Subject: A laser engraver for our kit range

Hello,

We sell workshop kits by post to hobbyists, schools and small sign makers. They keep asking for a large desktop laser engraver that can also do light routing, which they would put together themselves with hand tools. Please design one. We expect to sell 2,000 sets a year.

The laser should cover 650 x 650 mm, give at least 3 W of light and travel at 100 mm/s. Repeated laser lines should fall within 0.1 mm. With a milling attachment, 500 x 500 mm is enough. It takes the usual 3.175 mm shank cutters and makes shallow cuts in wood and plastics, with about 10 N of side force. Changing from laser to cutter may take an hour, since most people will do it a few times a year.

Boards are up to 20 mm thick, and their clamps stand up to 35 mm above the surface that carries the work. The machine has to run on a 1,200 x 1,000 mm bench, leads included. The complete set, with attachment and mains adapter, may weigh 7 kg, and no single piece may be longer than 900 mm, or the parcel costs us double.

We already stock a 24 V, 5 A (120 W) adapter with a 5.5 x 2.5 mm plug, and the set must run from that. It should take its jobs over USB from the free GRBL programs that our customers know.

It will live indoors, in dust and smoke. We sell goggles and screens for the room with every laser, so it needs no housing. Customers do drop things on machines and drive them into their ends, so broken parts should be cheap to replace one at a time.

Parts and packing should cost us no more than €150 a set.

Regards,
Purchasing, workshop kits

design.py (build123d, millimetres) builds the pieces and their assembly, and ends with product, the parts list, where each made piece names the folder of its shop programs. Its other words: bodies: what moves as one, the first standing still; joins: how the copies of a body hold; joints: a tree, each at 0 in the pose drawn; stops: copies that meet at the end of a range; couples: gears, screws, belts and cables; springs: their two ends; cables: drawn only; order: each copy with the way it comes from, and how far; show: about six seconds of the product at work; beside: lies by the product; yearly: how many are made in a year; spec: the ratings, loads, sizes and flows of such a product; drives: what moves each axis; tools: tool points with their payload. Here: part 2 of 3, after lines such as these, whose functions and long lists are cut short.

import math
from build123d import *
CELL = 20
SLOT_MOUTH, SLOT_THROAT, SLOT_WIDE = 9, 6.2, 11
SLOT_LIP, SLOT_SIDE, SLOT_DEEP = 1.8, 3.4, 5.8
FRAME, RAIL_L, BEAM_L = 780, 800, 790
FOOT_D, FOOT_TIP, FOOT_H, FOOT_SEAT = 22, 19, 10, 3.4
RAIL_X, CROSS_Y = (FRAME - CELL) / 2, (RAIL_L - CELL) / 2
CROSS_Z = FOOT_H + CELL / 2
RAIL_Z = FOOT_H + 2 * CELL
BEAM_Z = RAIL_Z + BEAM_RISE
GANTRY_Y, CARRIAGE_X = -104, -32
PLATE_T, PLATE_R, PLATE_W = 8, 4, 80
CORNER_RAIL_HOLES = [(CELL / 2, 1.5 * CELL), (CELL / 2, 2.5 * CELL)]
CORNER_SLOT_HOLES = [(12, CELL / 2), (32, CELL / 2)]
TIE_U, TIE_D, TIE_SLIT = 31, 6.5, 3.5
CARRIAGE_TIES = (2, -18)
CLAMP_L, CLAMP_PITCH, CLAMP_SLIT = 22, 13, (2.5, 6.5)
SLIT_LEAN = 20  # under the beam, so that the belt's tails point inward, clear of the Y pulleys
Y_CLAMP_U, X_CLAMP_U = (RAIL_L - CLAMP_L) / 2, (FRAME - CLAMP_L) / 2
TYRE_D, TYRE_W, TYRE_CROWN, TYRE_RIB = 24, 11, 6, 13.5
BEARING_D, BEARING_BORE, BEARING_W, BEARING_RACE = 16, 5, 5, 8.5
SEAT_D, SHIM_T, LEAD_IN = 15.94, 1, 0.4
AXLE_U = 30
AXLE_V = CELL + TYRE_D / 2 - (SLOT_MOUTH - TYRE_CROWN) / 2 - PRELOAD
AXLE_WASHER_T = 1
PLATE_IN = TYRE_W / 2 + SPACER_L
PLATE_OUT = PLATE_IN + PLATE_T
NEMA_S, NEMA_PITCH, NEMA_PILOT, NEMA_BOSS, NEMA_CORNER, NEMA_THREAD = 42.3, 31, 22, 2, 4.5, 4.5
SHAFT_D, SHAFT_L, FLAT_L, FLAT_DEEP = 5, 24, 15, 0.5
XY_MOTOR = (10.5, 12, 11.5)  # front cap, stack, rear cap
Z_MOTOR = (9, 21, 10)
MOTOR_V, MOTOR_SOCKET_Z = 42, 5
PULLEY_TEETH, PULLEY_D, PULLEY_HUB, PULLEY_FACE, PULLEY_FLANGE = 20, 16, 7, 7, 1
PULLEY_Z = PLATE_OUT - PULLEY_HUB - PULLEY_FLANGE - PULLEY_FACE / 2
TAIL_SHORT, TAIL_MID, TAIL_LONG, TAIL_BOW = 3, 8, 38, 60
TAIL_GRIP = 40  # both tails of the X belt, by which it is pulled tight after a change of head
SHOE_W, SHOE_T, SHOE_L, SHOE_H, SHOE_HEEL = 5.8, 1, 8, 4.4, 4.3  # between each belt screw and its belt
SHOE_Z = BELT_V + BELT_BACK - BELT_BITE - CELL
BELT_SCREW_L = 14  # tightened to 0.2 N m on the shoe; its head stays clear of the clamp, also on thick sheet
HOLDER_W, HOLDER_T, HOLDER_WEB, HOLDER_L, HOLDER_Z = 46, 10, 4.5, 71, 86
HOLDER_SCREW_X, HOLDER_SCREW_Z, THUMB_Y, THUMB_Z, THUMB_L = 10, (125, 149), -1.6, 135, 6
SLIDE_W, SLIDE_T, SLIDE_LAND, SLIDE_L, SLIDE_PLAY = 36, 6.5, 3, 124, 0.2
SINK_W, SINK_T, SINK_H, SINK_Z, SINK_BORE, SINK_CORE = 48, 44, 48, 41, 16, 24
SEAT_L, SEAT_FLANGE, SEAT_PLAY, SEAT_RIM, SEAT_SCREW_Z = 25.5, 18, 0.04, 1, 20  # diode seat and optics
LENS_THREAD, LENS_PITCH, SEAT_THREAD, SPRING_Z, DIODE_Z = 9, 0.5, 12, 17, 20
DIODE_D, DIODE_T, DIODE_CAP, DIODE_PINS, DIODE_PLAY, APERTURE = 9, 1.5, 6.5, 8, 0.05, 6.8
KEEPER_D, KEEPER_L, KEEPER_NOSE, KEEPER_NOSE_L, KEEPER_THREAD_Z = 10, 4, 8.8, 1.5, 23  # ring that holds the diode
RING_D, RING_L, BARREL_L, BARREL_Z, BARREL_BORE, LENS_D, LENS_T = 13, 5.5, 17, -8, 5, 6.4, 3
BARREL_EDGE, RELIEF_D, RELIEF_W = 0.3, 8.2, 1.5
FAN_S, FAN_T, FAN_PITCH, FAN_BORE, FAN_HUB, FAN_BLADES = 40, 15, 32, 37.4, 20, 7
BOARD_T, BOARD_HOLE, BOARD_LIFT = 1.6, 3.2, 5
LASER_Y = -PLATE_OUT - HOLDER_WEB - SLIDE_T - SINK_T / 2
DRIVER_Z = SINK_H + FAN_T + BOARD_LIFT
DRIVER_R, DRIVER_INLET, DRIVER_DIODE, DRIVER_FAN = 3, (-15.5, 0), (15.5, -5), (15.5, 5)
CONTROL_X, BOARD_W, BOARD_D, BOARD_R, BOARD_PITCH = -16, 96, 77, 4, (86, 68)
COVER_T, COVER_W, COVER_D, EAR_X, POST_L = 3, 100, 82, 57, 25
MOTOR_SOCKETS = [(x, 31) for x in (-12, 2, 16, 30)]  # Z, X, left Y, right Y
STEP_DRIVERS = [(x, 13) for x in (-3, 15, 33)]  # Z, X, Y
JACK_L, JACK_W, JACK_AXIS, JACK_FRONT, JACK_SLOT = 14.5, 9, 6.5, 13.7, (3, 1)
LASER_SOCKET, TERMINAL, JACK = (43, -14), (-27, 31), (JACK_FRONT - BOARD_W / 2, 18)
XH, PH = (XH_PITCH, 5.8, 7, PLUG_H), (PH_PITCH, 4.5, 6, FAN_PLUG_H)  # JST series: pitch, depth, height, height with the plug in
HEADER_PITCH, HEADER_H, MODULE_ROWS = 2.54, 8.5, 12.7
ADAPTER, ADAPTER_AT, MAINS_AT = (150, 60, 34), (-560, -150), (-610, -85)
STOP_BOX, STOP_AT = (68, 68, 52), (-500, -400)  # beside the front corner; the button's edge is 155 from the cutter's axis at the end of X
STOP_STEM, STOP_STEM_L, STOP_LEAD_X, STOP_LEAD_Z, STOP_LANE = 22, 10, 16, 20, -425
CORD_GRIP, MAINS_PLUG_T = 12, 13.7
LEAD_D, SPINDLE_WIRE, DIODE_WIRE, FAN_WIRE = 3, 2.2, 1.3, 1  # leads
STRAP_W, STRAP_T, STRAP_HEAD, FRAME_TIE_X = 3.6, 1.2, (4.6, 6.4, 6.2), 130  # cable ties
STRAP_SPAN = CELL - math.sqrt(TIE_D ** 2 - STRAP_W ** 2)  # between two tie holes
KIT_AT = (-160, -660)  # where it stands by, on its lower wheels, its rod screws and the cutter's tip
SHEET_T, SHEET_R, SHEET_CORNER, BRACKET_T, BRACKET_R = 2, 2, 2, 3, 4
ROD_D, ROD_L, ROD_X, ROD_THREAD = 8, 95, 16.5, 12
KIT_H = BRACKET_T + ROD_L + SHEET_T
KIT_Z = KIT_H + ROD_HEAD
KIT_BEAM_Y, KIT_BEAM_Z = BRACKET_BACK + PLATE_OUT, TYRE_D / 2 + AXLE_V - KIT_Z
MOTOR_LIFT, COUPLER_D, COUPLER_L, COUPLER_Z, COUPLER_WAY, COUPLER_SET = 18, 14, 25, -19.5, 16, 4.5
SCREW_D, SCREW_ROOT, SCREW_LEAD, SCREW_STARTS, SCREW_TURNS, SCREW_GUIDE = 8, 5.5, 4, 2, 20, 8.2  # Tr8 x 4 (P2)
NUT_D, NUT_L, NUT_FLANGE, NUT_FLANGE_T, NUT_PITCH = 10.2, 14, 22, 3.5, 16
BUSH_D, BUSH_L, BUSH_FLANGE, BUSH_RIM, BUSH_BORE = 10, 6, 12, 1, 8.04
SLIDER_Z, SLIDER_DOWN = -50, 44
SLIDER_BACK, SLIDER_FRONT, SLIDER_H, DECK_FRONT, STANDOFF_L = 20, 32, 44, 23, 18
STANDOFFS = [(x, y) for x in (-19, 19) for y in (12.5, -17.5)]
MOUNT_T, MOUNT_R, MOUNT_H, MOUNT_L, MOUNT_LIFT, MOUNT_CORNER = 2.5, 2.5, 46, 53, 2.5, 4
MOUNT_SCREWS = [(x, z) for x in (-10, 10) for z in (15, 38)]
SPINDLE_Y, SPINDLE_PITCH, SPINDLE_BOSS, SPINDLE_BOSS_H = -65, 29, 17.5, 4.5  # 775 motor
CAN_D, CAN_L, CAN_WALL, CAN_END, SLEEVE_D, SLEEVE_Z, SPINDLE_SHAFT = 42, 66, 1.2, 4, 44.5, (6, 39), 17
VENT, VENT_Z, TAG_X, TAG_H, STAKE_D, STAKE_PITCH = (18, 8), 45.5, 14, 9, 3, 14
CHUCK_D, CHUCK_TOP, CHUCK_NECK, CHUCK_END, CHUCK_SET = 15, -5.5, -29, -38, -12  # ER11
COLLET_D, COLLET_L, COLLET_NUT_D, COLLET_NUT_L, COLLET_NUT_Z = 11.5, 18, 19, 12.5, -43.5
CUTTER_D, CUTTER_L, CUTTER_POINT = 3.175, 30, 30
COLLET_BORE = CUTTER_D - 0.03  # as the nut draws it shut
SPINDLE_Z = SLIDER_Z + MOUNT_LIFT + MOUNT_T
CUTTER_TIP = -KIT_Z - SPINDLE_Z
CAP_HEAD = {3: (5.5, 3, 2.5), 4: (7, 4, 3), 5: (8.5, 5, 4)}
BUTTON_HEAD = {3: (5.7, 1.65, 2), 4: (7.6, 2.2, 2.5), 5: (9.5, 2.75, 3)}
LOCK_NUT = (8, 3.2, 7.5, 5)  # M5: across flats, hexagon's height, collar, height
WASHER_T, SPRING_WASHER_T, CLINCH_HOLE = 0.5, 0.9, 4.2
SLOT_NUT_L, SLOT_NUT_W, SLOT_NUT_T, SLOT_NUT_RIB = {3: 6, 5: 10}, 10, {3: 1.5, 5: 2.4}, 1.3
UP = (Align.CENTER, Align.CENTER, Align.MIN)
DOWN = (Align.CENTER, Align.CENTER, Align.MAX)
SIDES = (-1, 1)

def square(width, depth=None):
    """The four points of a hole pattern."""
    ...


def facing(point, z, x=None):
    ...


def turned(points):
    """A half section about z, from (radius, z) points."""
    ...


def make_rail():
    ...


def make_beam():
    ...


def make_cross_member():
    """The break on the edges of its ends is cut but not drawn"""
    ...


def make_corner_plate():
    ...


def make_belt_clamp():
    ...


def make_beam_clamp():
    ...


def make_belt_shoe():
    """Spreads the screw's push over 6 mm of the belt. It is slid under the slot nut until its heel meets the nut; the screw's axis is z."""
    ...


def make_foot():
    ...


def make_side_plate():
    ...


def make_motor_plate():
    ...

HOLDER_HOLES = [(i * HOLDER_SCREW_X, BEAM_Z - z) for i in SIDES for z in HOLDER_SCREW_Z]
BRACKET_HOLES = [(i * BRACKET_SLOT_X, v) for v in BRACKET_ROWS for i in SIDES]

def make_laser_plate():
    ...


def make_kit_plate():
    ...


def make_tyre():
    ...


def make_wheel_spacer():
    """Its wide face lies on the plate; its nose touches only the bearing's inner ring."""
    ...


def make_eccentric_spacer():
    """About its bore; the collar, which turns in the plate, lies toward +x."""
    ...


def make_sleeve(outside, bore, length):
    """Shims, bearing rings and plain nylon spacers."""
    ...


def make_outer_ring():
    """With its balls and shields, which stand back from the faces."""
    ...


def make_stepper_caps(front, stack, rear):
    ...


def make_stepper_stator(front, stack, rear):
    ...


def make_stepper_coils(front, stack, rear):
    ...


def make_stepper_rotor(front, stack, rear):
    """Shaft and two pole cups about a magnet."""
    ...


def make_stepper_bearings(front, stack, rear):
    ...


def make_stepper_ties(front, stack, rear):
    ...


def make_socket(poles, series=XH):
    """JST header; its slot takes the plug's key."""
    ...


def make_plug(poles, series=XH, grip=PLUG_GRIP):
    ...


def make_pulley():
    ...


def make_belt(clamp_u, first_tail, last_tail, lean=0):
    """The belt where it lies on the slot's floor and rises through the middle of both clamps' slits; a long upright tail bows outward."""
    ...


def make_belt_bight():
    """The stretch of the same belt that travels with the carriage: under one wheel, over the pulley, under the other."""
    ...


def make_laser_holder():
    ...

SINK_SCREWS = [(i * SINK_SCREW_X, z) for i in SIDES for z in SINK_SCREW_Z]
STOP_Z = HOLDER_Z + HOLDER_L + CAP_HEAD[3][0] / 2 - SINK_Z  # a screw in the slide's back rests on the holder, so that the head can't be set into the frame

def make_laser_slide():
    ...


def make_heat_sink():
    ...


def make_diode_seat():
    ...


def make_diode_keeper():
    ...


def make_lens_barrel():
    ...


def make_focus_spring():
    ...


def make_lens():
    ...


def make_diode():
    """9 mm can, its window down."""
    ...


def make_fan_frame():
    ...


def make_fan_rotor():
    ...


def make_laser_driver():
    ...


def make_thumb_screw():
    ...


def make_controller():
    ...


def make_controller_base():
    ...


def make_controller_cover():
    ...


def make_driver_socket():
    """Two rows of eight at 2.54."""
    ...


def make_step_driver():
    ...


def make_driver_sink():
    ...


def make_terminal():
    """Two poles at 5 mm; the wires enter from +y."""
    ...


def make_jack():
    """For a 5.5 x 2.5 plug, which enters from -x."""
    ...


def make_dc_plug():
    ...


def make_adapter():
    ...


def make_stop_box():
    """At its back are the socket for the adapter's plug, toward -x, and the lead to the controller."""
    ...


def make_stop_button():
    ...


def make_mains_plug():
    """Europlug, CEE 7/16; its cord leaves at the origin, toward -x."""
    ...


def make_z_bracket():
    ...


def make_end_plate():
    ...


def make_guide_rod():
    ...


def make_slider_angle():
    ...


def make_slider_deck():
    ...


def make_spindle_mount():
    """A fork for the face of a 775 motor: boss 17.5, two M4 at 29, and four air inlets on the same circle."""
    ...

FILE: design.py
def make_coupler():
    with BuildPart() as coupler:
        Cylinder(COUPLER_D / 2, COUPLER_L, align=UP)
        Hole(SHAFT_D / 2)
        Cylinder(SCREW_D / 2, COUPLER_L / 2, align=UP, mode=Mode.SUBTRACT)
        ends = coupler.edges().filter_by(GeomType.CIRCLE).group_by(Axis.Z)
        chamfer(ends[0] + ends[-1], LEAD_IN)
        with Locations(*[facing((0, 0, z), way) for z in (COUPLER_SET, COUPLER_L - COUPLER_SET) for way in ((0, 1, 0), (1, 0, 0))]):
            Cylinder(3 / 2, COUPLER_D, align=UP, mode=Mode.SUBTRACT)
    return coupler.part


def make_lead_screw():
    """Two starts, right hand; the end in the coupler is plain"""
    sector = 360 / SCREW_STARTS
    crest, flank = 0.36 * sector, 0.16 * sector
    spot = lambda d, a: Vector(d / 2, 0).rotate(Axis.Z, a)
    with BuildSketch() as section:
        with BuildLine():
            for k in range(SCREW_STARTS):
                stops = [(SCREW_D, 0), (SCREW_D, crest), (SCREW_ROOT, crest + flank), (SCREW_ROOT, sector - flank), (SCREW_D, sector)]
                for (d0, a0), (d1, a1) in zip(stops, stops[1:]):
                    ThreePointArc(spot(d0, k * sector + a0), spot((d0 + d1) / 2, k * sector + (a0 + a1) / 2), spot(d1, k * sector + a1))
        make_face()
    turn = Solid.extrude_linear_with_rotation(section.face(), (0, 0, 0), (0, 0, SCREW_LEAD), 360)
    threaded = SCREW_TURNS * SCREW_LEAD
    with BuildPart() as screw:
        with Locations(*[(0, 0, k * SCREW_LEAD) for k in range(SCREW_TURNS)]):
            add(turn)
        with Locations((0, 0, threaded)):
            Cylinder(SCREW_D / 2 - 0.015, COUPLER_Z + COUPLER_L / 2 + KIT_H - threaded, align=UP)
    return screw.part


def make_lead_nut():
    with BuildPart() as nut:
        with BuildSketch():
            Circle(NUT_FLANGE / 2)
            Rectangle(NUT_D + 2, NUT_FLANGE, mode=Mode.INTERSECT)
            with GridLocations(0, NUT_PITCH, 1, 2):
                Circle(3 / 2, mode=Mode.SUBTRACT)
        extrude(amount=NUT_FLANGE_T)
        with Locations((0, 0, -SHEET_T)):
            Cylinder(NUT_D / 2, NUT_L, align=UP)
        Hole(SCREW_D / 2 + 0.05)
    return nut.part


def make_bush():
    with BuildPart() as bush:
        Cylinder(BUSH_FLANGE / 2, BUSH_RIM, align=UP)
        Cylinder(BUSH_D / 2 + 0.015, BUSH_L - BUSH_RIM, align=DOWN)
        chamfer(bush.edges().group_by(Axis.Z)[0], 0.3)
        Hole(BUSH_BORE / 2)
    return bush.part


def make_spindle_can():
    with BuildPart() as can:
        Cylinder(CAN_D / 2, CAN_L, align=UP)
        fillet(can.edges().group_by(Axis.Z)[0], 2)
        with Locations((0, 0, CAN_END)):
            Cylinder(CAN_D / 2 - CAN_WALL, CAN_L - 2 * CAN_END, align=UP, mode=Mode.SUBTRACT)
        Cylinder(SPINDLE_BOSS / 2, SPINDLE_BOSS_H, align=DOWN)
        with Locations((0, 0, CAN_L)):
            Cylinder(6.5, 4, align=UP)
        fillet(can.edges().group_by(Axis.Z)[-1], 1.5)
        with Locations(*[Location((0, 0, CAN_L - 0.5), side + k * STAKE_PITCH) for side in (0, 180) for k in (-1, 0, 1)]):  # staked rim
            with Locations(facing((CAN_D / 2, 0, 0), (1, 0, 0))):
                Cylinder(STAKE_D / 2, 2 * CAN_WALL, mode=Mode.SUBTRACT)
        with BuildSketch(*[Plane(facing((0, 0, VENT_Z), way, (0, 0, 1))) for way in ((1, 0, 0), (0, 1, 0))]):
            RectangleRounded(VENT[1], VENT[0], 2)
        extrude(amount=CAN_D, both=True, mode=Mode.SUBTRACT)
        with Locations(*[(x, 0, 0) for x in (-SPINDLE_PITCH / 2, SPINDLE_PITCH / 2)]):
            Cylinder(4 / 2, CAN_END, align=UP, mode=Mode.SUBTRACT)
        with PolarLocations(SPINDLE_PITCH / 2, 4, 45):
            Hole(2)
        Hole(SHAFT_D / 2 + 0.03)
    return can.part


def make_spindle_magnets():
    with BuildPart() as magnets:
        with BuildSketch(Plane.XY.offset(SLEEVE_Z[0] + 2)):
            Circle(CAN_D / 2 - CAN_WALL)
            Circle(14.5, mode=Mode.SUBTRACT)
            Rectangle(CAN_D, 10, mode=Mode.SUBTRACT)
        extrude(amount=SLEEVE_Z[1] - SLEEVE_Z[0] - 3)
    return magnets.part


def make_spindle_armature():
    """Shaft, five-slot stack and cooling fan"""
    with BuildPart() as armature:
        with BuildSketch(Plane.XY.offset(11)):
            Circle(14)
            with PolarLocations(9.5, 5):
                Circle(3.6, mode=Mode.SUBTRACT)
        extrude(amount=24)
        with Locations((0, 0, VENT_Z + 2)):
            Cylinder(16, 1, align=UP)
            with PolarLocations(12, 9):
                Box(8, 0.8, 5, align=DOWN)
        with Locations((0, 0, -SPINDLE_SHAFT)):
            Cylinder(SHAFT_D / 2, SPINDLE_SHAFT + CAN_L + 10, align=UP)
        chamfer(armature.edges().group_by(Axis.Z)[-1], 0.5)
    return armature.part


def make_spindle_winding():
    """Coils and commutator"""
    with BuildPart() as winding:
        with Locations((0, 0, 11)):
            with PolarLocations(9.5, 5):
                Cylinder(3.6, 24, align=UP)
        with Locations((0, 0, 6), (0, 0, 35)):
            add(make_sleeve(26.5, 10, 5))
        with Locations((0, 0, VENT_Z + 3)):
            add(make_sleeve(11, SHAFT_D, 12))
    return winding.part


def make_spindle_brushes():
    with BuildPart() as brushes:
        with Locations(*[(i * 10.6, 0, CAN_L - CAN_END) for i in SIDES]):
            Box(10, 5, 8, align=DOWN)
    return brushes.part


def make_spindle_tags():
    with BuildPart() as tags:
        with BuildSketch(*[Plane.YZ.offset(i * TAG_X) for i in SIDES]):
            with Locations((0, CAN_L + TAG_H / 2)):
                RectangleRounded(4.8, TAG_H, 1)
            with Locations((0, CAN_L + TAG_H - 3)):
                SlotOverall(3.5, 2, rotation=90, mode=Mode.SUBTRACT)
        extrude(amount=0.3, both=True)
    return tags.part


COLLET_TOP = COLLET_NUT_Z + COLLET_L
COLLET_TAPER = math.tan(math.radians(8))
COLLET_TIP = COLLET_D / 2 - 0.25 - (COLLET_TOP - CHUCK_END) * COLLET_TAPER


def make_chuck():
    """ER11 arbor with a 5 bore; its nose is M14 x 0.75."""
    with BuildPart() as chuck:
        revolve(turned([(SHAFT_D / 2, CHUCK_TOP), (CHUCK_D / 2, CHUCK_TOP), (CHUCK_D / 2, CHUCK_NECK), (6.4, CHUCK_NECK), (6.4, CHUCK_NECK - 1.5), (7, CHUCK_NECK - 1.5),
                        (7, CHUCK_END), (COLLET_D / 2 - 0.25, CHUCK_END), (COLLET_TIP, COLLET_TOP), (COLLET_TIP, COLLET_TOP + 2), (SHAFT_D / 2, COLLET_TOP + 2)]), Axis.Z)
        with Locations((-CHUCK_D / 2, 0, CHUCK_NECK + 3.5), (CHUCK_D / 2, 0, CHUCK_NECK + 3.5)):
            Box(2, CHUCK_D, 6, mode=Mode.SUBTRACT)
        with Locations(facing((0, 0, CHUCK_SET), (1, 0, 0))):
            Cylinder(4 / 2, CHUCK_D, mode=Mode.SUBTRACT)
    return chuck.part


def make_collet():
    with BuildPart() as collet:
        revolve(turned([(COLLET_BORE / 2, COLLET_TOP), (COLLET_TIP, COLLET_TOP), (COLLET_D / 2 - 0.25, CHUCK_END), (COLLET_D / 2, CHUCK_END - 2),
                        (4, COLLET_NUT_Z), (COLLET_BORE / 2, COLLET_NUT_Z)]), Axis.Z)
        for turn, z in ((0, COLLET_NUT_Z), (90, COLLET_NUT_Z + 3)):
            with Locations(Location((0, 0, z), turn)):
                Box(COLLET_D + 1, 0.3, COLLET_L - 3, align=UP, mode=Mode.SUBTRACT)
    return collet.part


def make_collet_nut():
    top = COLLET_NUT_Z + COLLET_NUT_L
    with BuildPart() as nut:
        revolve(turned([(4, COLLET_NUT_Z), (COLLET_NUT_D / 2 - 1, COLLET_NUT_Z), (COLLET_NUT_D / 2, COLLET_NUT_Z + 1), (COLLET_NUT_D / 2, top - 0.5), (COLLET_NUT_D / 2 - 0.5, top),
                        (7, top), (7, CHUCK_END - 2), (COLLET_D / 2, CHUCK_END - 2)]), Axis.Z)
        with BuildSketch(Plane.XY.offset(COLLET_NUT_Z)):
            Circle(COLLET_NUT_D)
            RegularPolygon(17 / 2, 6, major_radius=False, mode=Mode.SUBTRACT)
        extrude(amount=COLLET_NUT_L / 2, mode=Mode.SUBTRACT)
    return nut.part


def make_cutter():
    point = (CUTTER_D - 0.1) / 2 / math.tan(math.radians(CUTTER_POINT / 2))
    with BuildPart() as cutter:
        revolve(turned([(0, 0), (0.05, 0), (CUTTER_D / 2, point), (CUTTER_D / 2, CUTTER_L), (0, CUTTER_L)]), Axis.Z)
        with Locations((CUTTER_D / 2, 0, 0)):
            Box(CUTTER_D, CUTTER_D, point + 3, align=UP, mode=Mode.SUBTRACT)
    return cutter.part


# ---------------------------------------------------------------- fasteners

def key_socket(top, key):
    with BuildSketch(Plane.XY.offset(top)) as socket:
        RegularPolygon(key / 2, 6, major_radius=False)
    return socket.sketch


def shank(d, length):
    return [(d / 2, 0), (d / 2, 0.12 * d - length), (0.38 * d, -length), (0, -length)]


def make_cap_screw(d, length):
    head, high, key = CAP_HEAD[d]
    with BuildPart() as screw:
        revolve(turned([(0, high), (0.45 * head, high), (head / 2, 0.9 * high), (head / 2, 0), *shank(d, length)]), Axis.Z)
        extrude(key_socket(high, key), amount=-0.55 * high, mode=Mode.SUBTRACT)
    return screw.part


def make_button_screw(d, length):
    head, high, key = BUTTON_HEAD[d]
    with BuildPart() as screw:
        with BuildSketch(Plane.XZ):
            with BuildLine():
                Polyline((head / 2, 0.15 * high), (head / 2, 0), *shank(d, length), (0, high), (0.62 * key, high))
                RadiusArc((0.62 * key, high), (head / 2, 0.15 * high), 0.6 * head)
            make_face()
        revolve(axis=Axis.Z)
        extrude(key_socket(high, key), amount=-0.6 * high, mode=Mode.SUBTRACT)
    return screw.part


def make_pan_screw(length):
    with BuildPart() as screw:
        revolve(turned([(0, 2.4), (2.8, 2.4), (2.8, 0), *shank(3, length)]), Axis.Z)
        fillet(screw.edges().group_by(Axis.Z)[-1], 1.2)
        with Locations((0, 0, 2.4)):
            Box(3, 0.7, 3, mode=Mode.SUBTRACT)
            Box(0.7, 3, 3, mode=Mode.SUBTRACT)
    return screw.part


def make_countersunk_screw(length):
    with BuildPart() as screw:
        revolve(turned([(0, 0), (3.36, 0), (1.5, -1.86), *shank(3, length)[1:]]), Axis.Z)
        extrude(key_socket(0, 2), amount=-1.3, mode=Mode.SUBTRACT)
    return screw.part


def make_set_screw(d, length):
    with BuildPart() as screw:
        revolve(turned([(0, 0), *shank(d, length)]), Axis.Z)
        extrude(key_socket(0, d / 2), amount=-1.5, mode=Mode.SUBTRACT)
    return screw.part


def make_hexagon(d, flats, length):
    """Nuts and standoffs."""
    with BuildPart() as nut:
        with BuildSketch():
            RegularPolygon(flats / 2, 6, major_radius=False)
        extrude(amount=length)
        Hole(d / 2)
    return nut.part


def make_lock_nut(d):
    flats, hexagon, collar, high = LOCK_NUT
    with BuildPart() as nut:
        add(make_hexagon(d, flats, hexagon))
        Cylinder(collar / 2, high, align=UP)
        fillet(nut.edges().group_by(Axis.Z)[-1], 0.12 * d)
        Hole(d / 2)
    return nut.part


def make_clinch_nut():
    with BuildPart() as nut:
        Cylinder(6.3 / 2, 1.5, align=UP)
        Cylinder(CLINCH_HOLE / 2, 0.9, align=DOWN)
        Hole(3 / 2)
    return nut.part


def make_spring_washer():
    """M4, pressed flat."""
    with BuildPart() as washer:
        add(make_sleeve(7.6, 4.1, SPRING_WASHER_T))
        Box(4, 0.3, 2 * SPRING_WASHER_T, align=(Align.MIN, Align.CENTER, Align.CENTER), mode=Mode.SUBTRACT)
    return washer.part


def make_cable_tie(width, span):
    """Drawn shut round a bundle of that size, with its head at +x."""
    with BuildPart() as tie:
        with BuildSketch():
            RectangleRounded(width + 2 * STRAP_T, span + 2 * STRAP_T, STRAP_T)
            Rectangle(width, span, mode=Mode.SUBTRACT)
        extrude(amount=STRAP_W / 2, both=True)
        with Locations((width / 2, 0, 0)):
            Box(*STRAP_HEAD, align=(Align.MIN, Align.CENTER, Align.CENTER))
    return tie.part


def make_slot_nut(d):
    """The face of the extrusion is z = 0; the slot runs along x."""
    right = [(SLOT_THROAT / 2 - 0.2, SLOT_NUT_RIB), (SLOT_THROAT / 2 - 0.2, 0), (SLOT_NUT_W / 2, 0), (SLOT_NUT_W / 2, 1.2 - SLOT_NUT_T[d]), (SLOT_NUT_W / 2 - 1.2, -SLOT_NUT_T[d])]
    with BuildPart() as nut:
        with BuildSketch(Plane.YZ):
            with Locations((0, -SLOT_LIP)):
                Polygon(*[(-y, z) for y, z in right], *right[::-1], align=None)
        extrude(amount=SLOT_NUT_L[d] / 2, both=True)
        Hole(d / 2)
    return nut.part


# ---------------------------------------------------------------- places

FLIP = Rot(180, 0, 0)
# A carriage's frame lies on its rail's centre: x along the rail, y toward the motor, z from the motor toward the rail.
LEFT, RIGHT = [facing((i * RAIL_X, GANTRY_Y, RAIL_Z), (-i, 0, 0), (0, -i, 0)) for i in SIDES]
CARRIAGE = facing((CARRIAGE_X, GANTRY_Y, BEAM_Z), (0, -1, 0), (-1, 0, 0))
KIT = Pos(*KIT_AT, KIT_Z)
KIT_CARRIAGE = KIT * facing((0, KIT_BEAM_Y, KIT_BEAM_Z), (0, -1, 0), (1, 0, 0))
DRIVES = [LEFT, RIGHT, CARRIAGE]
TRACKS = [LEFT * Pos(-GANTRY_Y, 0, 0), RIGHT * Pos(GANTRY_Y, 0, 0), CARRIAGE * Pos(CARRIAGE_X, 0, 0)]

CORNERS = [(i, j) for j in SIDES for i in SIDES]
CORNER_PLATES = [facing((i * FRAME / 2, j * RAIL_L / 2 + (j - i) * PLATE_T / 2, FOOT_H), (0, i, 0), (-i, 0, 0)) for i, j in CORNERS]
RAIL_ENDS, CROSS_SLOTS = [[facing((i * (FRAME / 2 - u), j * RAIL_L / 2, FOOT_H + v), (0, j, 0), (1, 0, 0)) for i, j in CORNERS for u, v in holes]
                          for holes in (CORNER_RAIL_HOLES, CORNER_SLOT_HOLES)]
FEET = [Pos(i * RAIL_X, j * CROSS_Y, 0) for i, j in CORNERS]
BEAM_ENDS = [facing((i * BEAM_L / 2, GANTRY_Y, BEAM_Z + k * CELL / 2), (i, 0, 0)) for i in SIDES for k in SIDES]
CLAMPS = [track * facing((k * u, CELL, 0), (0, 1, 0), (k, 0, 0)) for track, u in zip(TRACKS, (Y_CLAMP_U, Y_CLAMP_U, X_CLAMP_U)) for k in SIDES]
SHOES = [place * Location((-CLAMP_PITCH / 2, 0, SHOE_Z), -90) for place in CLAMPS]

WHEELS = [frame * Location((u, v, 0), 0 if u < 0 else 180) for frame in (*DRIVES, KIT_CARRIAGE) for u, v in square(2 * AXLE_U, 2 * AXLE_V)]
BEARINGS = [wheel * Pos(0, 0, z) for wheel in WHEELS for z in (-TYRE_W / 2, SHIM_T / 2)]
# Where an axle leaves a plate toward its wheel; every other one, from the first, is in the row that is set
SEATS = [wheel * Pos(0, 0, -PLATE_IN) for wheel in WHEELS] + [wheel * Pos(0, 0, PLATE_IN) * FLIP for wheel in WHEELS[8:]]
AXLE_ENDS = [seat * Pos(0, 0, -PLATE_T - AXLE_WASHER_T) * FLIP for seat in SEATS]
LOCK_NUTS = [wheel * Pos(0, 0, TYRE_W / 2) for wheel in WHEELS[:8]] + AXLE_ENDS[8:16]

MOTORS = [frame * Pos(0, MOTOR_V, -PLATE_OUT) * Rot(0, 0, turn) for frame, turn in zip(DRIVES, (0, 0, 180))]
Z_STEPPER = KIT * Pos(0, 0, MOTOR_LIFT) * Rot(0, 180, 0)
MOTOR_INLETS = [motor * facing((0, NEMA_S / 2, MOTOR_SOCKET_Z - sum(size)), (0, 1, 0), (1, 0, 0)) for motor, size in zip((*MOTORS, Z_STEPPER), 3 * [XY_MOTOR] + [Z_MOTOR])]
PULLEY_SETS = [motor * Pos(0, 0, PULLEY_Z + PULLEY_HUB / 2) * facing((0, 0, 0), way) * Pos(0, 0, seat + 5)
               for motor in MOTORS for way, seat in (((0, 1, 0), SHAFT_D / 2 - FLAT_DEEP), ((1, 0, 0), SHAFT_D / 2))]

HOLDER = Pos(CARRIAGE_X, GANTRY_Y - PLATE_OUT - HOLDER_WEB, 0)
HEAD = Pos(CARRIAGE_X, GANTRY_Y + LASER_Y, SINK_Z)
FAN_POSTS = [HEAD * Pos(x, y, SINK_H + FAN_T) for x, y in square(FAN_PITCH)]
DRIVER_TOP = HEAD * Pos(0, 0, DRIVER_Z + BOARD_T)

CONTROL = Pos(CONTROL_X, CROSS_Y, FOOT_H + CELL)
BOARD_TOP = CONTROL * Pos(0, 0, COVER_T + BOARD_LIFT + BOARD_T)
POSTS = [CONTROL * Pos(x, y, 0) for x, y in square(*BOARD_PITCH)]
EARS = [CONTROL * Pos(i * EAR_X, 0, 0) for i in SIDES]
MOTOR_OUTLETS = [BOARD_TOP * Pos(x, y, 0) for x, y in MOTOR_SOCKETS]
LASER_PORTS = [BOARD_TOP * Location(LASER_SOCKET, 90), DRIVER_TOP * Location(DRIVER_INLET, 90)]
DIODE_PORT, FAN_PORT = [DRIVER_TOP * Location(spot, 90) for spot in (DRIVER_DIODE, DRIVER_FAN)]  # of two series, so that the diode's plug can't go on the fan's 12 V
MODULES = [BOARD_TOP * Pos(x, y, 0) for x, y in STEP_DRIVERS]
DC_PLUG = BOARD_TOP * facing((JACK[0] - JACK_FRONT, JACK[1], JACK_AXIS), (-1, 0, 0))
MAINS_PLUG = Pos(*MAINS_AT, MAINS_PLUG_T / 2)
STOP = Pos(*STOP_AT, 0)
STOP_PLUG, STOP_LEAD = [STOP * facing((i * STOP_LEAD_X, STOP_BOX[1] / 2, STOP_LEAD_Z), (0, 1, 0)) for i in SIDES]
# Each tie lies with z along its leads, and x from what it is tied to toward them.
FRAME_TIE = facing((FRAME_TIE_X, CROSS_Y + LEAD_D / 2, CROSS_Z), (1, 0, 0), (0, 1, 0))
GANTRY_TIE = facing(((BEAM_L + PLATE_T + LEAD_D) / 2, GANTRY_Y - TIE_U, BEAM_Z), (0, 1, 0), (1, 0, 0))
CARRIAGE_TIE = CARRIAGE * facing((-TIE_U, sum(CARRIAGE_TIES) / 2, -PLATE_IN - (PLATE_T + LEAD_D) / 2), (1, 0, 0), (0, 0, -1))

SLIDER = KIT * Pos(0, 0, SLIDER_Z)
DECK_Z = SHEET_T + STANDOFF_L
SPINDLE = KIT * Pos(0, SPINDLE_Y, SPINDLE_Z)
COUPLER = KIT * Pos(0, 0, COUPLER_Z)
COUPLER_WAYS = ((0, 1, 0), (1, 0, 0))

if __name__ == "__main__":
    rail, cross_member, corner_plate, belt_clamp, side_plate = make_rail(), make_cross_member(), make_corner_plate(), make_belt_clamp(), make_side_plate()
    motor_plate, tyre, wheel_spacer, guide_rod = make_motor_plate(), make_tyre(), make_wheel_spacer(), make_guide_rod()
    foot, outer_ring, inner_ring, shim = make_foot(), make_outer_ring(), make_sleeve(BEARING_RACE, BEARING_BORE, BEARING_W), make_sleeve(8, BEARING_BORE, SHIM_T)
    caps, stator, coils, rotor = make_stepper_caps(*XY_MOTOR), make_stepper_stator(*XY_MOTOR), make_stepper_coils(*XY_MOTOR), make_stepper_rotor(*XY_MOTOR)
    motor_bearings, ties, pulley, bight = make_stepper_bearings(*XY_MOTOR), make_stepper_ties(*XY_MOTOR), make_pulley(), make_belt_bight()
    socket_3, socket_4, plug_3, plug_4 = make_socket(3), make_socket(4), make_plug(3), make_plug(4)
    beam_clamp, belt_shoe, eccentric_spacer, axle_washer = make_beam_clamp(), make_belt_shoe(), make_eccentric_spacer(), make_sleeve(10, 5.3, AXLE_WASHER_T)
    driver_socket, step_driver, driver_sink = make_driver_socket(), make_step_driver(), make_driver_sink()
    slot_nut_3, slot_nut_5, lock_nut, nut_3, thumb_screw, bush = make_slot_nut(3), make_slot_nut(5), make_lock_nut(5), make_hexagon(3, 5.5, 2.4), make_thumb_screw(), make_bush()
    board_spacer, motor_spacer = make_sleeve(6, BOARD_HOLE, BOARD_LIFT), make_sleeve(7, BOARD_HOLE, MOTOR_LIFT)
    post, standoff = make_hexagon(3, 5.5, POST_L), make_hexagon(3, 5.5, STANDOFF_L)
    cap = {size: make_cap_screw(*size) for size in ((3, 5), (3, 6), (3, 12), (3, 25), (3, 30), (5, 8), (5, 12), (5, 20), (5, 35), (5, 55))}
    button = {size: make_button_screw(*size) for size in ((3, 6), (3, 12), (3, BELT_SCREW_L), (4, 8), (4, 10), (5, 8), (5, 55))}
    pan = {length: make_pan_screw(length) for length in (8, 10, 14, 16)}
    grub = {size: make_set_screw(*size) for size in ((3, 3), (3, 4), (3, 5), (4, 5))}
    countersunk, washer, spring_washer, clinch_nut = make_countersunk_screw(12), make_sleeve(7, 3.2, WASHER_T), make_spring_washer(), make_clinch_nut()
    plate_tie, dc_plug = make_cable_tie(PLATE_T + LEAD_D, STRAP_SPAN), make_dc_plug()
    assembly = Compound(children=[
        *[track * Rot(0, 90, 0) * rail for track in TRACKS[:2]],  # Rail
        *[facing((0, j * CROSS_Y, CROSS_Z), (1, 0, 0), (0, 1, 0)) * cross_member for j in SIDES],  # Cross member
        *[place * corner_plate for place in CORNER_PLATES],  # Corner plate
        *[place * Pos(0, 0, PLATE_T) * cap[5, 20] for place in RAIL_ENDS],  # Rail screw
        *[place * Pos(0, 0, PLATE_T) * cap[5, 12] for place in CROSS_SLOTS],  # Corner screw
        *[place * slot_nut_5 for place in CROSS_SLOTS],  # Corner nut
        *[place * foot for place in FEET],  # Foot
        *[place * Pos(0, 0, FOOT_H - FOOT_SEAT) * FLIP * cap[5, 8] for place in FEET],  # Foot screw
        *[place * Pos(0, 0, FOOT_H) * FLIP * slot_nut_5 for place in FEET],  # Foot nut
        *[place * belt_clamp for place in CLAMPS[:4]],  # Belt clamp
        *[place * beam_clamp for place in CLAMPS[4:]],  # Beam clamp
        *[place * Pos(k * CLAMP_PITCH / 2, 0, 0) * slot_nut_3 for place in CLAMPS for k in SIDES],  # Clamp nut
        *[place * Pos(CLAMP_PITCH / 2, 0, PLATE_T) * cap[3, 12] for place in CLAMPS],  # Clamp screw
        *[place * belt_shoe for place in SHOES],  # Belt shoe
        *[place * Pos(0, 0, SHOE_T + BELT_SCREW_L) * button[3, BELT_SCREW_L] for place in SHOES],  # Belt screw
        TRACKS[0] * make_belt(Y_CLAMP_U, TAIL_MID, TAIL_SHORT),  # Left belt-1
        TRACKS[1] * make_belt(Y_CLAMP_U, TAIL_SHORT, TAIL_LONG),  # Right belt-1
        TRACKS[2] * make_belt(X_CLAMP_U, TAIL_GRIP, TAIL_GRIP, SLIT_LEAN),  # X belt-1
        *[frame * bight for frame in DRIVES],  # Belt bight
        TRACKS[2] * Rot(0, 90, 0) * make_beam(),  # Beam-1
        *[LEFT * Pos(0, 0, z) * side_plate for z in (-PLATE_OUT, 2 * RAIL_X + PLATE_IN)],  # Side plate
        *[place * Pos(0, 0, PLATE_T) * cap[5, 20] for place in BEAM_ENDS],  # Beam screw
        *[place * tyre for place in WHEELS],  # Tyre
        *[place * outer_ring for place in BEARINGS],  # Outer ring
        *[place * inner_ring for place in BEARINGS],  # Inner ring
        *[place * Pos(0, 0, -SHIM_T / 2) * shim for place in WHEELS],  # Shim
        *[place * eccentric_spacer for place in SEATS[::2]],  # Eccentric spacer
        *[place * wheel_spacer for place in SEATS[1::2]],  # Wheel spacer
        *[place * FLIP * axle_washer for place in AXLE_ENDS],  # Axle washer
        *[place * lock_nut for place in LOCK_NUTS],  # Lock nut
        *[place * cap[5, 35] for place in AXLE_ENDS[:8]],  # Y axle
        *[place * cap[5, 55] for place in AXLE_ENDS[16:20]],  # X axle
        *[place * button[5, 55] for place in AXLE_ENDS[20:]],  # Kit axle
        *[place * caps for place in MOTORS],  # Stepper caps
        *[place * stator for place in MOTORS],  # Stepper stator
        *[place * coils for place in MOTORS],  # Stepper coils
        *[place * rotor for place in MOTORS],  # Stepper rotor
        *[place * motor_bearings for place in MOTORS],  # Stepper bearings
        *[place * ties for place in MOTORS],  # Stepper ties
        *[place * socket_4 for place in MOTOR_INLETS[:3]],  # Stepper socket
        *[place * Pos(x, y, PLATE_T) * washer for place in MOTORS for x, y in square(NEMA_PITCH)],  # Motor washer
        *[place * Pos(x, y, PLATE_T + WASHER_T) * cap[3, 12] for place in MOTORS for x, y in square(NEMA_PITCH)],  # Motor screw
        *[place * Pos(0, 0, PULLEY_Z) * pulley for place in MOTORS],  # Pulley
        *[place * grub[3, 5] for place in PULLEY_SETS],  # Pulley screw
        CARRIAGE * Pos(0, 0, -PLATE_OUT) * motor_plate,  # Motor plate-1
        CARRIAGE * Pos(0, 0, PLATE_IN) * make_laser_plate(),  # Laser plate-1
        HOLDER * Pos(0, 0, HOLDER_Z) * make_laser_holder(),  # Laser holder-1
        *[CARRIAGE * Pos(u, v, PLATE_IN) * FLIP * button[3, 12] for u, v in HOLDER_HOLES],  # Holder screw

        *[HOLDER * facing((i * (SLIDE_W / 2 + THUMB_L), THUMB_Y, THUMB_Z), (i, 0, 0)) * thumb_screw for i in SIDES],  # Thumb screw
        HOLDER * Pos(0, 0, SINK_Z) * make_laser_slide(),  # Laser slide-1
        HOLDER * facing((0, 0, SINK_Z + STOP_Z), (0, 1, 0)) * cap[3, 5],  # Stop screw-1
        *[HOLDER * facing((x, -0.14, SINK_Z + z), (0, 1, 0)) * countersunk for x, z in SINK_SCREWS],  # Sink screw
        HEAD * make_heat_sink(),  # Heat sink-1
        HEAD * make_diode_seat(),  # Diode seat-1
        HEAD * Pos(0, 0, DIODE_Z) * make_diode(),  # Laser diode-1
        HEAD * Pos(0, 0, DIODE_Z + DIODE_T) * make_diode_keeper(),  # Diode keeper-1
        HEAD * facing((0, (SINK_BORE - SEAT_PLAY) / 2 + 4, SEAT_SCREW_Z), (0, 1, 0)) * grub[3, 4],  # Seat screw-1
        HEAD * Pos(0, 0, BARREL_Z) * make_lens_barrel(),  # Lens barrel-1
        HEAD * Pos(0, 0, BARREL_Z + BARREL_L - LENS_T) * make_lens(),  # Lens-1
        HEAD * Pos(0, 0, BARREL_Z + BARREL_L) * make_focus_spring(),  # Focus spring-1
        HEAD * Pos(0, 0, SINK_H) * make_fan_frame(),  # Fan frame-1
        HEAD * Pos(0, 0, SINK_H) * make_fan_rotor(),  # Fan rotor-1
        *[place * board_spacer for place in FAN_POSTS],  # Driver spacer
        HEAD * Pos(0, 0, DRIVER_Z) * make_laser_driver(),  # Laser driver-1
        *[place * Pos(0, 0, BOARD_LIFT + BOARD_T) * cap[3, 30] for place in FAN_POSTS],  # Fan screw
        CONTROL * make_controller_base(),  # Controller base-1
        *[place * Pos(0, 0, COVER_T) * button[5, 8] for place in EARS],  # Base screw
        *[place * slot_nut_5 for place in EARS],  # Base nut
        *[place * Pos(0, 0, COVER_T) * board_spacer for place in POSTS],  # Board spacer
        *[place * FLIP * pan[16] for place in POSTS],  # Board screw
        BOARD_TOP * Pos(0, 0, -BOARD_T) * make_controller(),  # Controller-1
        *[BOARD_TOP * Pos(x, y, 0) * post for x, y in square(*BOARD_PITCH)],  # Cover post
        BOARD_TOP * Pos(0, 0, POST_L) * make_controller_cover(),  # Controller cover-1
        *[BOARD_TOP * Pos(x, y, POST_L + COVER_T) * pan[10] for x, y in square(*BOARD_PITCH)],  # Cover screw
        *[place * driver_socket for place in MODULES],  # Driver socket
        *[place * Pos(0, 0, HEADER_H) * step_driver for place in MODULES],  # Step driver
        *[place * Pos(0, 0, HEADER_H + HEADER_PITCH + BOARD_T + 1) * driver_sink for place in MODULES],  # Driver sink
        *[place * socket_4 for place in MOTOR_OUTLETS],  # Motor socket
        *[place * Pos(0, 0, 2) * plug_4 for place in MOTOR_OUTLETS + MOTOR_INLETS],  # Motor plug
        *[place * socket_3 for place in LASER_PORTS],  # Laser socket
        *[place * Pos(0, 0, 2) * plug_3 for place in LASER_PORTS],  # Laser plug
        DIODE_PORT * make_socket(2),  # Head socket-1
        DIODE_PORT * Pos(0, 0, 2) * make_plug(2),  # Head plug-1
        FAN_PORT * make_socket(2, PH),  # Fan socket-1
        FAN_PORT * Pos(0, 0, 2) * make_plug(2, PH),  # Fan plug-1
        BOARD_TOP * Pos(*TERMINAL, 0) * make_terminal(),  # Spindle terminal-1
        BOARD_TOP * Pos(*JACK, 0) * make_jack(),  # Power jack-1
        *[place * dc_plug for place in (DC_PLUG, STOP_PLUG)],  # Power plug
        Pos(*ADAPTER_AT, 0) * make_adapter(),  # Adapter-1
        MAINS_PLUG * make_mains_plug(),  # Mains plug-1
        STOP * make_stop_box(),  # Stop box-1
        STOP * Pos(0, 0, STOP_BOX[2]) * make_stop_button(),  # Stop button-1
        FRAME_TIE * make_cable_tie(CELL + LEAD_D, CELL),  # Frame tie-1
        *[place * plate_tie for place in (GANTRY_TIE, CARRIAGE_TIE)],  # Plate tie
        KIT_CARRIAGE * Pos(0, 0, -PLATE_OUT) * motor_plate,  # Kit rear plate-1
        KIT_CARRIAGE * Pos(0, 0, PLATE_IN) * make_kit_plate(),  # Kit plate-1
        KIT * make_z_bracket(),  # Z bracket-1
        *[KIT_CARRIAGE * Pos(u, v, PLATE_OUT + BRACKET_T) * pan[14] for u, v in BRACKET_HOLES[:4]],  # Bracket screw
        *[KIT_CARRIAGE * Pos(u, v, PLATE_IN) * FLIP * washer for u, v in BRACKET_HOLES[:4]],  # Bracket washer
        *[KIT_CARRIAGE * Pos(u, v, PLATE_IN - WASHER_T) * FLIP * nut_3 for u, v in BRACKET_HOLES[:4]],  # Bracket nut
        *[KIT * Pos(i * ROD_X, 0, -BRACKET_T - ROD_L) * guide_rod for i in SIDES],  # Guide rod
        KIT * Pos(0, 0, -KIT_H) * make_end_plate(),  # End plate-1
        *[KIT * end * Pos(i * ROD_X, 0, 0) * button[4, 10] for end in (Pos(), Pos(0, 0, -KIT_H) * FLIP) for i in SIDES],  # Rod screw
        *[KIT * Pos(x, y, 0) * motor_spacer for x, y in square(NEMA_PITCH)],  # Motor spacer
        *[KIT * Pos(x, y, -BRACKET_T) * FLIP * cap[3, 25] for x, y in square(NEMA_PITCH)],  # Z motor screw
        Z_STEPPER * make_stepper_caps(*Z_MOTOR),  # Z stepper caps-1
        Z_STEPPER * make_stepper_stator(*Z_MOTOR),  # Z stepper stator-1
        Z_STEPPER * make_stepper_coils(*Z_MOTOR),  # Z stepper coils-1
        Z_STEPPER * make_stepper_rotor(*Z_MOTOR),  # Z stepper rotor-1
        Z_STEPPER * make_stepper_bearings(*Z_MOTOR),  # Z stepper bearings-1
        Z_STEPPER * make_stepper_ties(*Z_MOTOR),  # Z stepper ties-1
        MOTOR_INLETS[3] * socket_4,  # Z stepper socket-1
        COUPLER * make_coupler(),  # Coupler-1
        *[COUPLER * facing((0, 0, COUPLER_L - COUPLER_SET), way) * Pos(0, 0, SHAFT_D / 2 - flat + 4) * grub[3, 4] for way, flat in zip(COUPLER_WAYS, (FLAT_DEEP, 0))],  # Upper coupler screw
        *[COUPLER * facing((0, 0, COUPLER_SET), way) * Pos(0, 0, SCREW_D / 2 + 3) * grub[3, 3] for way in COUPLER_WAYS],  # Lower coupler screw
        KIT * Pos(0, 0, -KIT_H) * make_lead_screw(),  # Lead screw-1
        SLIDER * Pos(0, 0, SHEET_T) * make_lead_nut(),  # Lead nut-1
        *[SLIDER * Pos(0, j * NUT_PITCH / 2, 0) * FLIP * button[3, 6] for j in SIDES],  # Nut screw
        SLIDER * make_slider_angle(),  # Slider angle-1
        SLIDER * Pos(0, 0, DECK_Z) * make_slider_deck(),  # Slider deck-1
        *[SLIDER * Pos(i * ROD_X, 0, z + SHEET_T) * bush for z in (0, DECK_Z) for i in SIDES],  # Bush
        *[SLIDER * Pos(x, y, SHEET_T) * standoff for x, y in STANDOFFS],  # Standoff
        *[SLIDER * Pos(x, y, DECK_Z + SHEET_T) * cap[3, 6] for x, y in STANDOFFS],  # Deck screw
        *[SLIDER * Pos(x, y, 0) * FLIP * button[3, 6] for x, y in STANDOFFS],  # Standoff screw
        SLIDER * Pos(0, 0, MOUNT_LIFT) * make_spindle_mount(),  # Spindle mount-1
        *[SLIDER * facing((x, -SLIDER_FRONT - MOUNT_T, z), (0, -1, 0)) * washer for x, z in MOUNT_SCREWS],  # Mount washer
        *[SLIDER * facing((x, -SLIDER_FRONT - MOUNT_T - WASHER_T, z), (0, -1, 0)) * pan[8] for x, z in MOUNT_SCREWS],  # Mount screw
        *[SLIDER * facing((x, SHEET_T - SLIDER_FRONT, z), (0, 1, 0)) * clinch_nut for x, z in MOUNT_SCREWS],  # Mount nut
        *[SPINDLE * Pos(i * SPINDLE_PITCH / 2, 0, -MOUNT_T) * FLIP * spring_washer for i in SIDES],  # Spindle washer
        *[SPINDLE * Pos(i * SPINDLE_PITCH / 2, 0, -MOUNT_T - SPRING_WASHER_T) * FLIP * button[4, 8] for i in SIDES],  # Spindle screw
        SPINDLE * make_spindle_can(),  # Spindle can-1
        SPINDLE * Pos(0, 0, SLEEVE_Z[0]) * make_sleeve(SLEEVE_D, CAN_D, SLEEVE_Z[1] - SLEEVE_Z[0]),  # Spindle sleeve-1
        SPINDLE * make_spindle_magnets(),  # Spindle magnets-1
        SPINDLE * make_spindle_armature(),  # Spindle armature-1
        SPINDLE * make_spindle_winding(),  # Spindle winding-1
        SPINDLE * make_spindle_brushes(),  # Spindle brushes-1
        SPINDLE * make_spindle_tags(),  # Spindle tags-1
        SPINDLE * make_chuck(),  # Chuck-1
        *[SPINDLE * facing((i * (SHAFT_D / 2 + 5), 0, CHUCK_SET), (i, 0, 0)) * grub[4, 5] for i in SIDES],  # Chuck screw
        SPINDLE * make_collet(),  # Collet-1
        SPINDLE * make_collet_nut(),  # Collet nut-1
        SPINDLE * Pos(0, 0, CUTTER_TIP) * make_cutter(),  # Cutter-1
    ])


# ---------------------------------------------------------------- product

def copies(name, first, last=None):
    return [f"{name}-{n}" for n in range(first, (last or first) + 1)]


def ones(*names):
    return [f"{name}-1" for name in names]


def at(place, *point):
    return [round(v, 3) for v in (place * Pos(*point or (0, 0, 0))).position]


def way(place, *direction):
    return [round(b - a, 3) for a, b in zip(at(place), at(place, *direction or (0, 0, 1)))]


def thread(d, pitch, start, end, male=False):
    return {"male": male, "d": d, "pitch": pitch, "from": list(start), "to": list(end)}


def made(folder, material, finish, **more):
    return {"folder": folder, "material": material, "finish": finish, **more}


def bought(name, material, finish, grams, **more):
    return {"bought": name, "material": material, "finish": finish, "grams": grams, **more}


def put(names, direction=None, travel=30, **more):
    return {"put": names, **({"from": list(direction), "travel": travel} if direction else {}), **more}


def stepper(prefix, name, cap_finish, stack_grams, rotor_grams):
    holes = [thread(3, 0.5, (x, y, 0), (x, y, -NEMA_THREAD)) for x, y in square(NEMA_PITCH)]
    return {f"{prefix} caps": bought(name, "aluminium A380", cap_finish, 52, threads=holes),
            f"{prefix} stator": bought(name, "electrical steel", "black paint", stack_grams),
            f"{prefix} coils": bought(name, "copper", "copper", 30),
            f"{prefix} rotor": bought(name, "steel", "ground steel", rotor_grams),
            f"{prefix} bearings": bought(name, "bearing steel", "steel", 10),
            f"{prefix} ties": bought(name, "steel", "zinc steel", 6),
            f"{prefix} socket": bought(name, "PA6", "white plastic", 1)}


X, Y, Z = (1, 0, 0), (0, 1, 0), (0, 0, 1)
BACK_X, FRONT, BELOW = (-1, 0, 0), (0, -1, 0), (0, 0, -1)
BLACK_ANODISED = "#17181b anodised aluminium"
BELT = "timing belt GT2, 6 wide, open"
FAN = "axial fan 40 x 40 x 15, 12 V 1.2 W"
STOP_SWITCH = "latching stop button 40, twist to release, break contact 24 V DC 8 A, in a box 68 x 68 x 52 with adhesive pad, socket and lead for 5.5 x 2.5 plugs"
SPINDLE_MOTOR = "brushed DC motor 775, 24 V 100 W, 10000 rpm"
LEAD_SCREW = "lead screw Tr8 x 4 (P2), 93 long, with brass nut, flange tapped M3"
STEPPER_PARTS = ("caps", "stator", "coils", "bearings", "ties", "socket")
SPINDLE_PARTS = ones("Spindle can", "Spindle sleeve", "Spindle magnets", "Spindle brushes", "Spindle tags")
SCREWS = {"Rail screw": "ISO4762 M5x20", "Corner screw": "ISO4762 M5x12", "Foot screw": "ISO4762 M5x8", "Clamp screw": "ISO4762 M3x12", "Belt screw": f"ISO7380 M3x{BELT_SCREW_L}",
          "Beam screw": "ISO4762 M5x20", "Y axle": "ISO4762 M5x35", "X axle": "ISO4762 M5x55", "Kit axle": "ISO7380 M5x55", "Motor washer": "ISO7089 M3",
          "Motor screw": "ISO4762 M3x12", "Pulley screw": "ISO4026 M3x5", "Holder screw": "ISO7380 M3x12", "Sink screw": "ISO10642 M3x12", "Fan screw": "ISO4762 M3x30",
          "Base screw": "ISO7380 M5x8", "Board screw": "ISO7045 M3x16", "Cover screw": "ISO7045 M3x10", "Bracket screw": "ISO7045 M3x14", "Bracket nut": "ISO4032 M3",
          "Rod screw": "ISO7380 M4x10", "Z motor screw": "ISO4762 M3x25", "Upper coupler screw": "ISO4026 M3x4", "Lower coupler screw": "ISO4026 M3x3",
          "Nut screw": "ISO7380 M3x6", "Deck screw": "ISO4762 M3x6", "Standoff screw": "ISO7380 M3x6", "Mount screw": "ISO7045 M3x8", "Spindle screw": "ISO7380 M4x8",
          "Seat screw": "ISO4026 M3x4", "Stop screw": "ISO4762 M3x5", "Axle washer": "ISO7089 M5", "Bracket washer": "ISO7089 M3", "Mount washer": "ISO7089 M3"}


def slot_nut(d, pitch, grams):
    return bought(f"T-slot nut for profile 20, slot 6, M{d}, slide-in", "mild steel", "zinc steel", grams,
                  threads=[thread(d, pitch, (0, 0, SLOT_NUT_RIB - SLOT_LIP), (0, 0, -SLOT_LIP - SLOT_NUT_T[d]))])


PIECES = {
    "Rail": made("rail", "aluminium 6063-T6", BLACK_ANODISED),
    "Beam": made("beam", "aluminium 6063-T6", BLACK_ANODISED),
    "Cross member": made("cross_member", "aluminium 6063-T6", BLACK_ANODISED),
    "Corner plate": made("corner_plate", "acrylic", "clear"),
    "Belt clamp": made("belt_clamp", "acrylic", "clear"),
    "Beam clamp": made("beam_clamp", "acrylic", "clear"),
    "Belt shoe": made("belt_shoe", "stainless steel 304", "stainless steel"),
    "Side plate": made("side_plate", "acrylic", "clear"),
    "Motor plate": made("motor_plate", "acrylic", "clear"),
    "Laser plate": made("laser_plate", "acrylic", "clear"),
    "Kit rear plate": made("motor_plate", "acrylic", "#10161f plastic"),
    "Kit plate": made("kit_plate", "acrylic", "#10161f plastic"),
    "Tyre": made("tyre", "acetal (POM)", "black plastic"),
    "Wheel spacer": made("wheel_spacer", "aluminium 6061-T6", "aluminium"),
    "Laser holder": made("laser_holder", "aluminium 6063-T6", "#232086 anodised aluminium"),
    "Laser slide": made("laser_slide", "aluminium 6063-T6", "#3a3496 anodised aluminium"),
    "Heat sink": made("heat_sink", "aluminium 6063-T6", "#1478c8 anodised aluminium"),
    "Diode seat": made("diode_seat", "brass C360", "brass", threads=[thread(LENS_THREAD, LENS_PITCH, (0, 0, -SEAT_RIM), (0, 0, SEAT_THREAD)),
                                                                     thread(KEEPER_D, LENS_PITCH, (0, 0, SEAT_L), (0, 0, KEEPER_THREAD_Z))]),
    "Diode keeper": made("diode_keeper", "brass C360", "brass", threads=[thread(KEEPER_D, LENS_PITCH, (0, 0, KEEPER_NOSE_L), (0, 0, KEEPER_L), True)]),
    "Lens barrel": made("lens_barrel", "aluminium 6061-T6", BLACK_ANODISED, threads=[thread(LENS_THREAD, LENS_PITCH, (0, 0, RING_L + RELIEF_W), (0, 0, BARREL_L), True)]),
    "Focus spring": made("focus_spring", "stainless steel 304", "stainless steel"),
    "Laser driver": made("laser_driver", "FR4", "black plastic"),
    "Controller": made("controller", "FR4", "black plastic"),
    "Controller base": made("controller_base", "acrylic", "clear"),
    "Controller cover": made("controller_cover", "acrylic", "clear"),
    "Z bracket": made("z_bracket", "stainless steel 304", "stainless steel"),
    "End plate": made("end_plate", "stainless steel 304", "stainless steel"),
    "Slider angle": made("slider_angle", "stainless steel 304", "stainless steel"),
    "Slider deck": made("slider_deck", "stainless steel 304", "stainless steel"),
    "Spindle mount": made("spindle_mount", "steel DC01", "#10161f paint"),
    "Guide rod": made("guide_rod", "hardened shaft steel", "chrome"),
    "Coupler": made("coupler", "aluminium 6061-T6", "#14239b anodised aluminium"),
    **{name: {"bought": size, "finish": "nickel"} for name, size in SCREWS.items()},
    "Chuck screw": {"bought": "ISO4026 M4x5", "finish": "blackened steel"},
    "Mount nut": {"bought": "CLINCH M3", "material": "hardened stainless steel", "finish": "stainless steel"},  # the type for stainless sheet, to 90 HRB
    "Outer ring": {"bought": "BEARING 625"},
    "Inner ring": {"bought": "BEARING 625"},
    "Lock nut": bought("nylon-insert nut M5, DIN 985", "steel", "nickel", 1.4, threads=[thread(5, 0.8, (0, 0, 0), (0, 0, LOCK_NUT[3]))]),
    "Eccentric spacer": bought("eccentric spacer for V wheels, bore 5, hexagon 10, 9.5 high, collar 7.1", "stainless steel", "steel", 4.7),
    "Spindle washer": bought("spring lock washer M4, DIN 127 B, 4.1 x 7.6 x 0.9", "spring steel", "nickel", 0.2),
    **{name: bought("cable tie 3.6 x 140, nylon, 180 N", "PA6", "black plastic", 0.4, flexible=True) for name in ("Plate tie", "Frame tie")},
    "Shim": bought("shim ring 5 x 8 x 1", "steel", "steel", 0.25),
    "Corner nut": slot_nut(5, 0.8, 1.9), "Foot nut": slot_nut(5, 0.8, 1.9), "Base nut": slot_nut(5, 0.8, 1.9), "Clamp nut": slot_nut(3, 0.5, 0.8),
    "Foot": bought("rubber foot 22 x 10 with steel washer, screw hole M5", "rubber", "black rubber", 4),
    **stepper("Stepper", "NEMA 17 stepper motor 42 x 34, D shaft 5, 0.26 N m, 1.3 A", "aluminium", 80, 41),
    **stepper("Z stepper", "NEMA 17 stepper motor 42 x 40, D shaft 5, 0.4 N m, 1.5 A", "#1c2430 paint", 120, 61),
    "Pulley": bought("timing pulley GT2, 20 teeth, 6 mm belt, bore 5", "aluminium 6061", "aluminium", 6,
                     threads=[thread(3, 0.5, (x * SHAFT_D / 2, y * SHAFT_D / 2, PULLEY_HUB / 2), (x * PULLEY_D / 2, y * PULLEY_D / 2, PULLEY_HUB / 2)) for x, y in ((0, 1), (1, 0))]),
    **{name: bought(BELT, "rubber", "black rubber", grams, flexible=True) for name, grams in (("Left belt", 6), ("Right belt", 6), ("X belt", 6), ("Belt bight", 0.5))},
    "Thumb screw": bought("knurled thumb screw M3 x 6, head 8", "steel", "nickel", 1.6, threads=[thread(3, 0.5, (0, 0, 0), (0, 0, -THUMB_L), True)]),
    "Laser diode": bought("laser diode 445 nm, 3.5 W light, 4.8 V 2.3 A, 9 mm can", "copper", "gold", 1.2),
    "Lens": bought("collimating lens 6.35, f 8", "glass", "clear", 0.2),
    "Fan frame": bought(FAN, "PBT-GF30", "black plastic", 12),
    "Fan rotor": bought(FAN, "PBT-GF30", "black plastic", 8),
    "Driver spacer": bought("round spacer M3 x 5, nylon, black", "PA6", "black plastic", 0.1),
    "Board spacer": bought("round spacer M3 x 5, nylon", "PA6", "white plastic", 0.1),
    "Motor spacer": bought("round spacer M3 x 18, outside 7, nylon", "PA6", "#f1e9d6 plastic", 0.7),
    "Cover post": bought("hexagon standoff M3 x 25, female-female, nylon", "PA6", "white plastic", 0.6, threads=[thread(3, 0.5, (0, 0, 0), (0, 0, POST_L))]),
    "Standoff": bought("hexagon standoff M3 x 18, female-female, brass", "brass", "brass", 3, threads=[thread(3, 0.5, (0, 0, 0), (0, 0, STANDOFF_L))]),
    "Driver socket": bought("pin socket 2.54, two rows of 8", "PA6", "yellow plastic", 1.2),
    "Step driver": bought("A4988 stepper driver module, 35 V 2 A", "FR4", "#b3201c plastic", 1.5),
    "Driver sink": bought("self-adhesive heat sink 9 x 9 x 5", "aluminium", "aluminium", 0.7),
    "Motor socket": bought("JST XH header, 4 poles, 3 A", "PA6", "white plastic", 0.4),
    "Motor plug": bought("JST XH plug, 4 poles, 3 A", "PA6", "white plastic", 0.4),
    "Laser socket": bought("JST XH header, 3 poles, 3 A", "PA6", "white plastic", 0.3),
    "Laser plug": bought("JST XH plug, 3 poles, 3 A", "PA6", "white plastic", 0.3),
    "Head socket": bought("JST XH header, 2 poles, 3 A", "PA6", "white plastic", 0.2),
    "Head plug": bought("JST XH plug, 2 poles, 3 A", "PA6", "white plastic", 0.2),
    "Fan socket": bought("JST PH header, 2 poles, 2 A", "PA6", "white plastic", 0.1),
    "Fan plug": bought("JST PH plug, 2 poles, 2 A", "PA6", "white plastic", 0.1),
    "Mains plug": bought("moulded Europlug, 250 V 2.5 A", "PVC", "black plastic", 20),
    "Spindle terminal": bought("terminal block, 2 poles, pcb 5.00 mm, 300 V, 10 A", "PA6", "#1e6fd9 plastic", 2),
    "Power jack": bought("DC-005 power jack 5.5 x 2.5, 24 V 5 A", "PBT-GF30", "black plastic", 2),
    "Power plug": bought("DC barrel plug 5.5 x 2.5, 5 A", "PVC", "black plastic", 4),
    "Adapter": bought("desktop power supply 100-240 V to 24 V 5 A, 120 W, class II, fused, with overload cut-off", "PC-ABS V0", "black plastic", 450),
    "Stop box": bought(STOP_SWITCH, "PC-ABS V0", "yellow plastic", 80),
    "Stop button": bought(STOP_SWITCH, "PC-ABS V0", "red plastic", 30),
    "Lead screw": bought(LEAD_SCREW, "steel C45", "nickel", 28),
    "Lead nut": bought(LEAD_SCREW, "brass", "brass", 8, threads=[thread(3, 0.5, (0, j * NUT_PITCH / 2, 0), (0, j * NUT_PITCH / 2, NUT_FLANGE_T)) for j in SIDES]),
    "Bush": bought("flanged sintered bush 8 x 10 x 6, flange 12 x 1", "sintered bronze", "copper", 1.5),
    "Spindle can": bought(SPINDLE_MOTOR, "steel", "zinc steel", 105, threads=[thread(4, 0.7, (i * SPINDLE_PITCH / 2, 0, 0), (i * SPINDLE_PITCH / 2, 0, CAN_END)) for i in SIDES]),
    "Spindle sleeve": bought(SPINDLE_MOTOR, "steel", "#d9dce1 paint", 42),
    "Spindle magnets": bought(SPINDLE_MOTOR, "ferrite", "dark grey plastic", 60),
    "Spindle armature": bought(SPINDLE_MOTOR, "steel", "steel", 90),
    "Spindle winding": bought(SPINDLE_MOTOR, "copper", "copper", 50),
    "Spindle brushes": bought(SPINDLE_MOTOR, "carbon", "black plastic", 2),
    "Spindle tags": bought(SPINDLE_MOTOR, "brass", "brass", 0.4),
    "Chuck": bought("ER11 chuck arbor, bore 5", "steel", "ground steel", 32,
                    threads=[thread(14, 0.75, (0, 0, CHUCK_NECK - 1.5), (0, 0, CHUCK_END), True)]
                    + [thread(4, 0.7, (i * SHAFT_D / 2, 0, CHUCK_SET), (i * CHUCK_D / 2, 0, CHUCK_SET)) for i in SIDES]),
    "Collet": bought("ER11 collet 3.175", "spring steel", "ground steel", 7),
    "Collet nut": bought("ER11 collet nut, M14 x 0.75", "steel", "blackened steel", 12,
                         threads=[thread(14, 0.75, (0, 0, COLLET_NUT_Z + COLLET_NUT_L), (0, 0, CHUCK_END - 2))]),
    "Cutter": bought("V cutter 3.175, 30 degrees, tip 0.1", "carbide", "steel", 2),
}


def spacers(first, last):
    """Both kinds, on those seats."""
    return [copy for name in ("Eccentric spacer", "Wheel spacer") for copy in copies(name, (first + 1) // 2, last // 2)]


def axle_parts(first, last):
    """What stands still on the axles of those wheels."""
    return (copies("Inner ring", 2 * first - 1, 2 * last) + copies("Shim", first, last) + copies("Lock nut", first, last)
            + [copy for k in ((0, 8) if first > 8 else (0,)) for copy in spacers(first + k, last + k) + copies("Axle washer", first + k, last + k)])


def motor_parts(n):
    return [f"Stepper {part}-{n}" for part in STEPPER_PARTS]
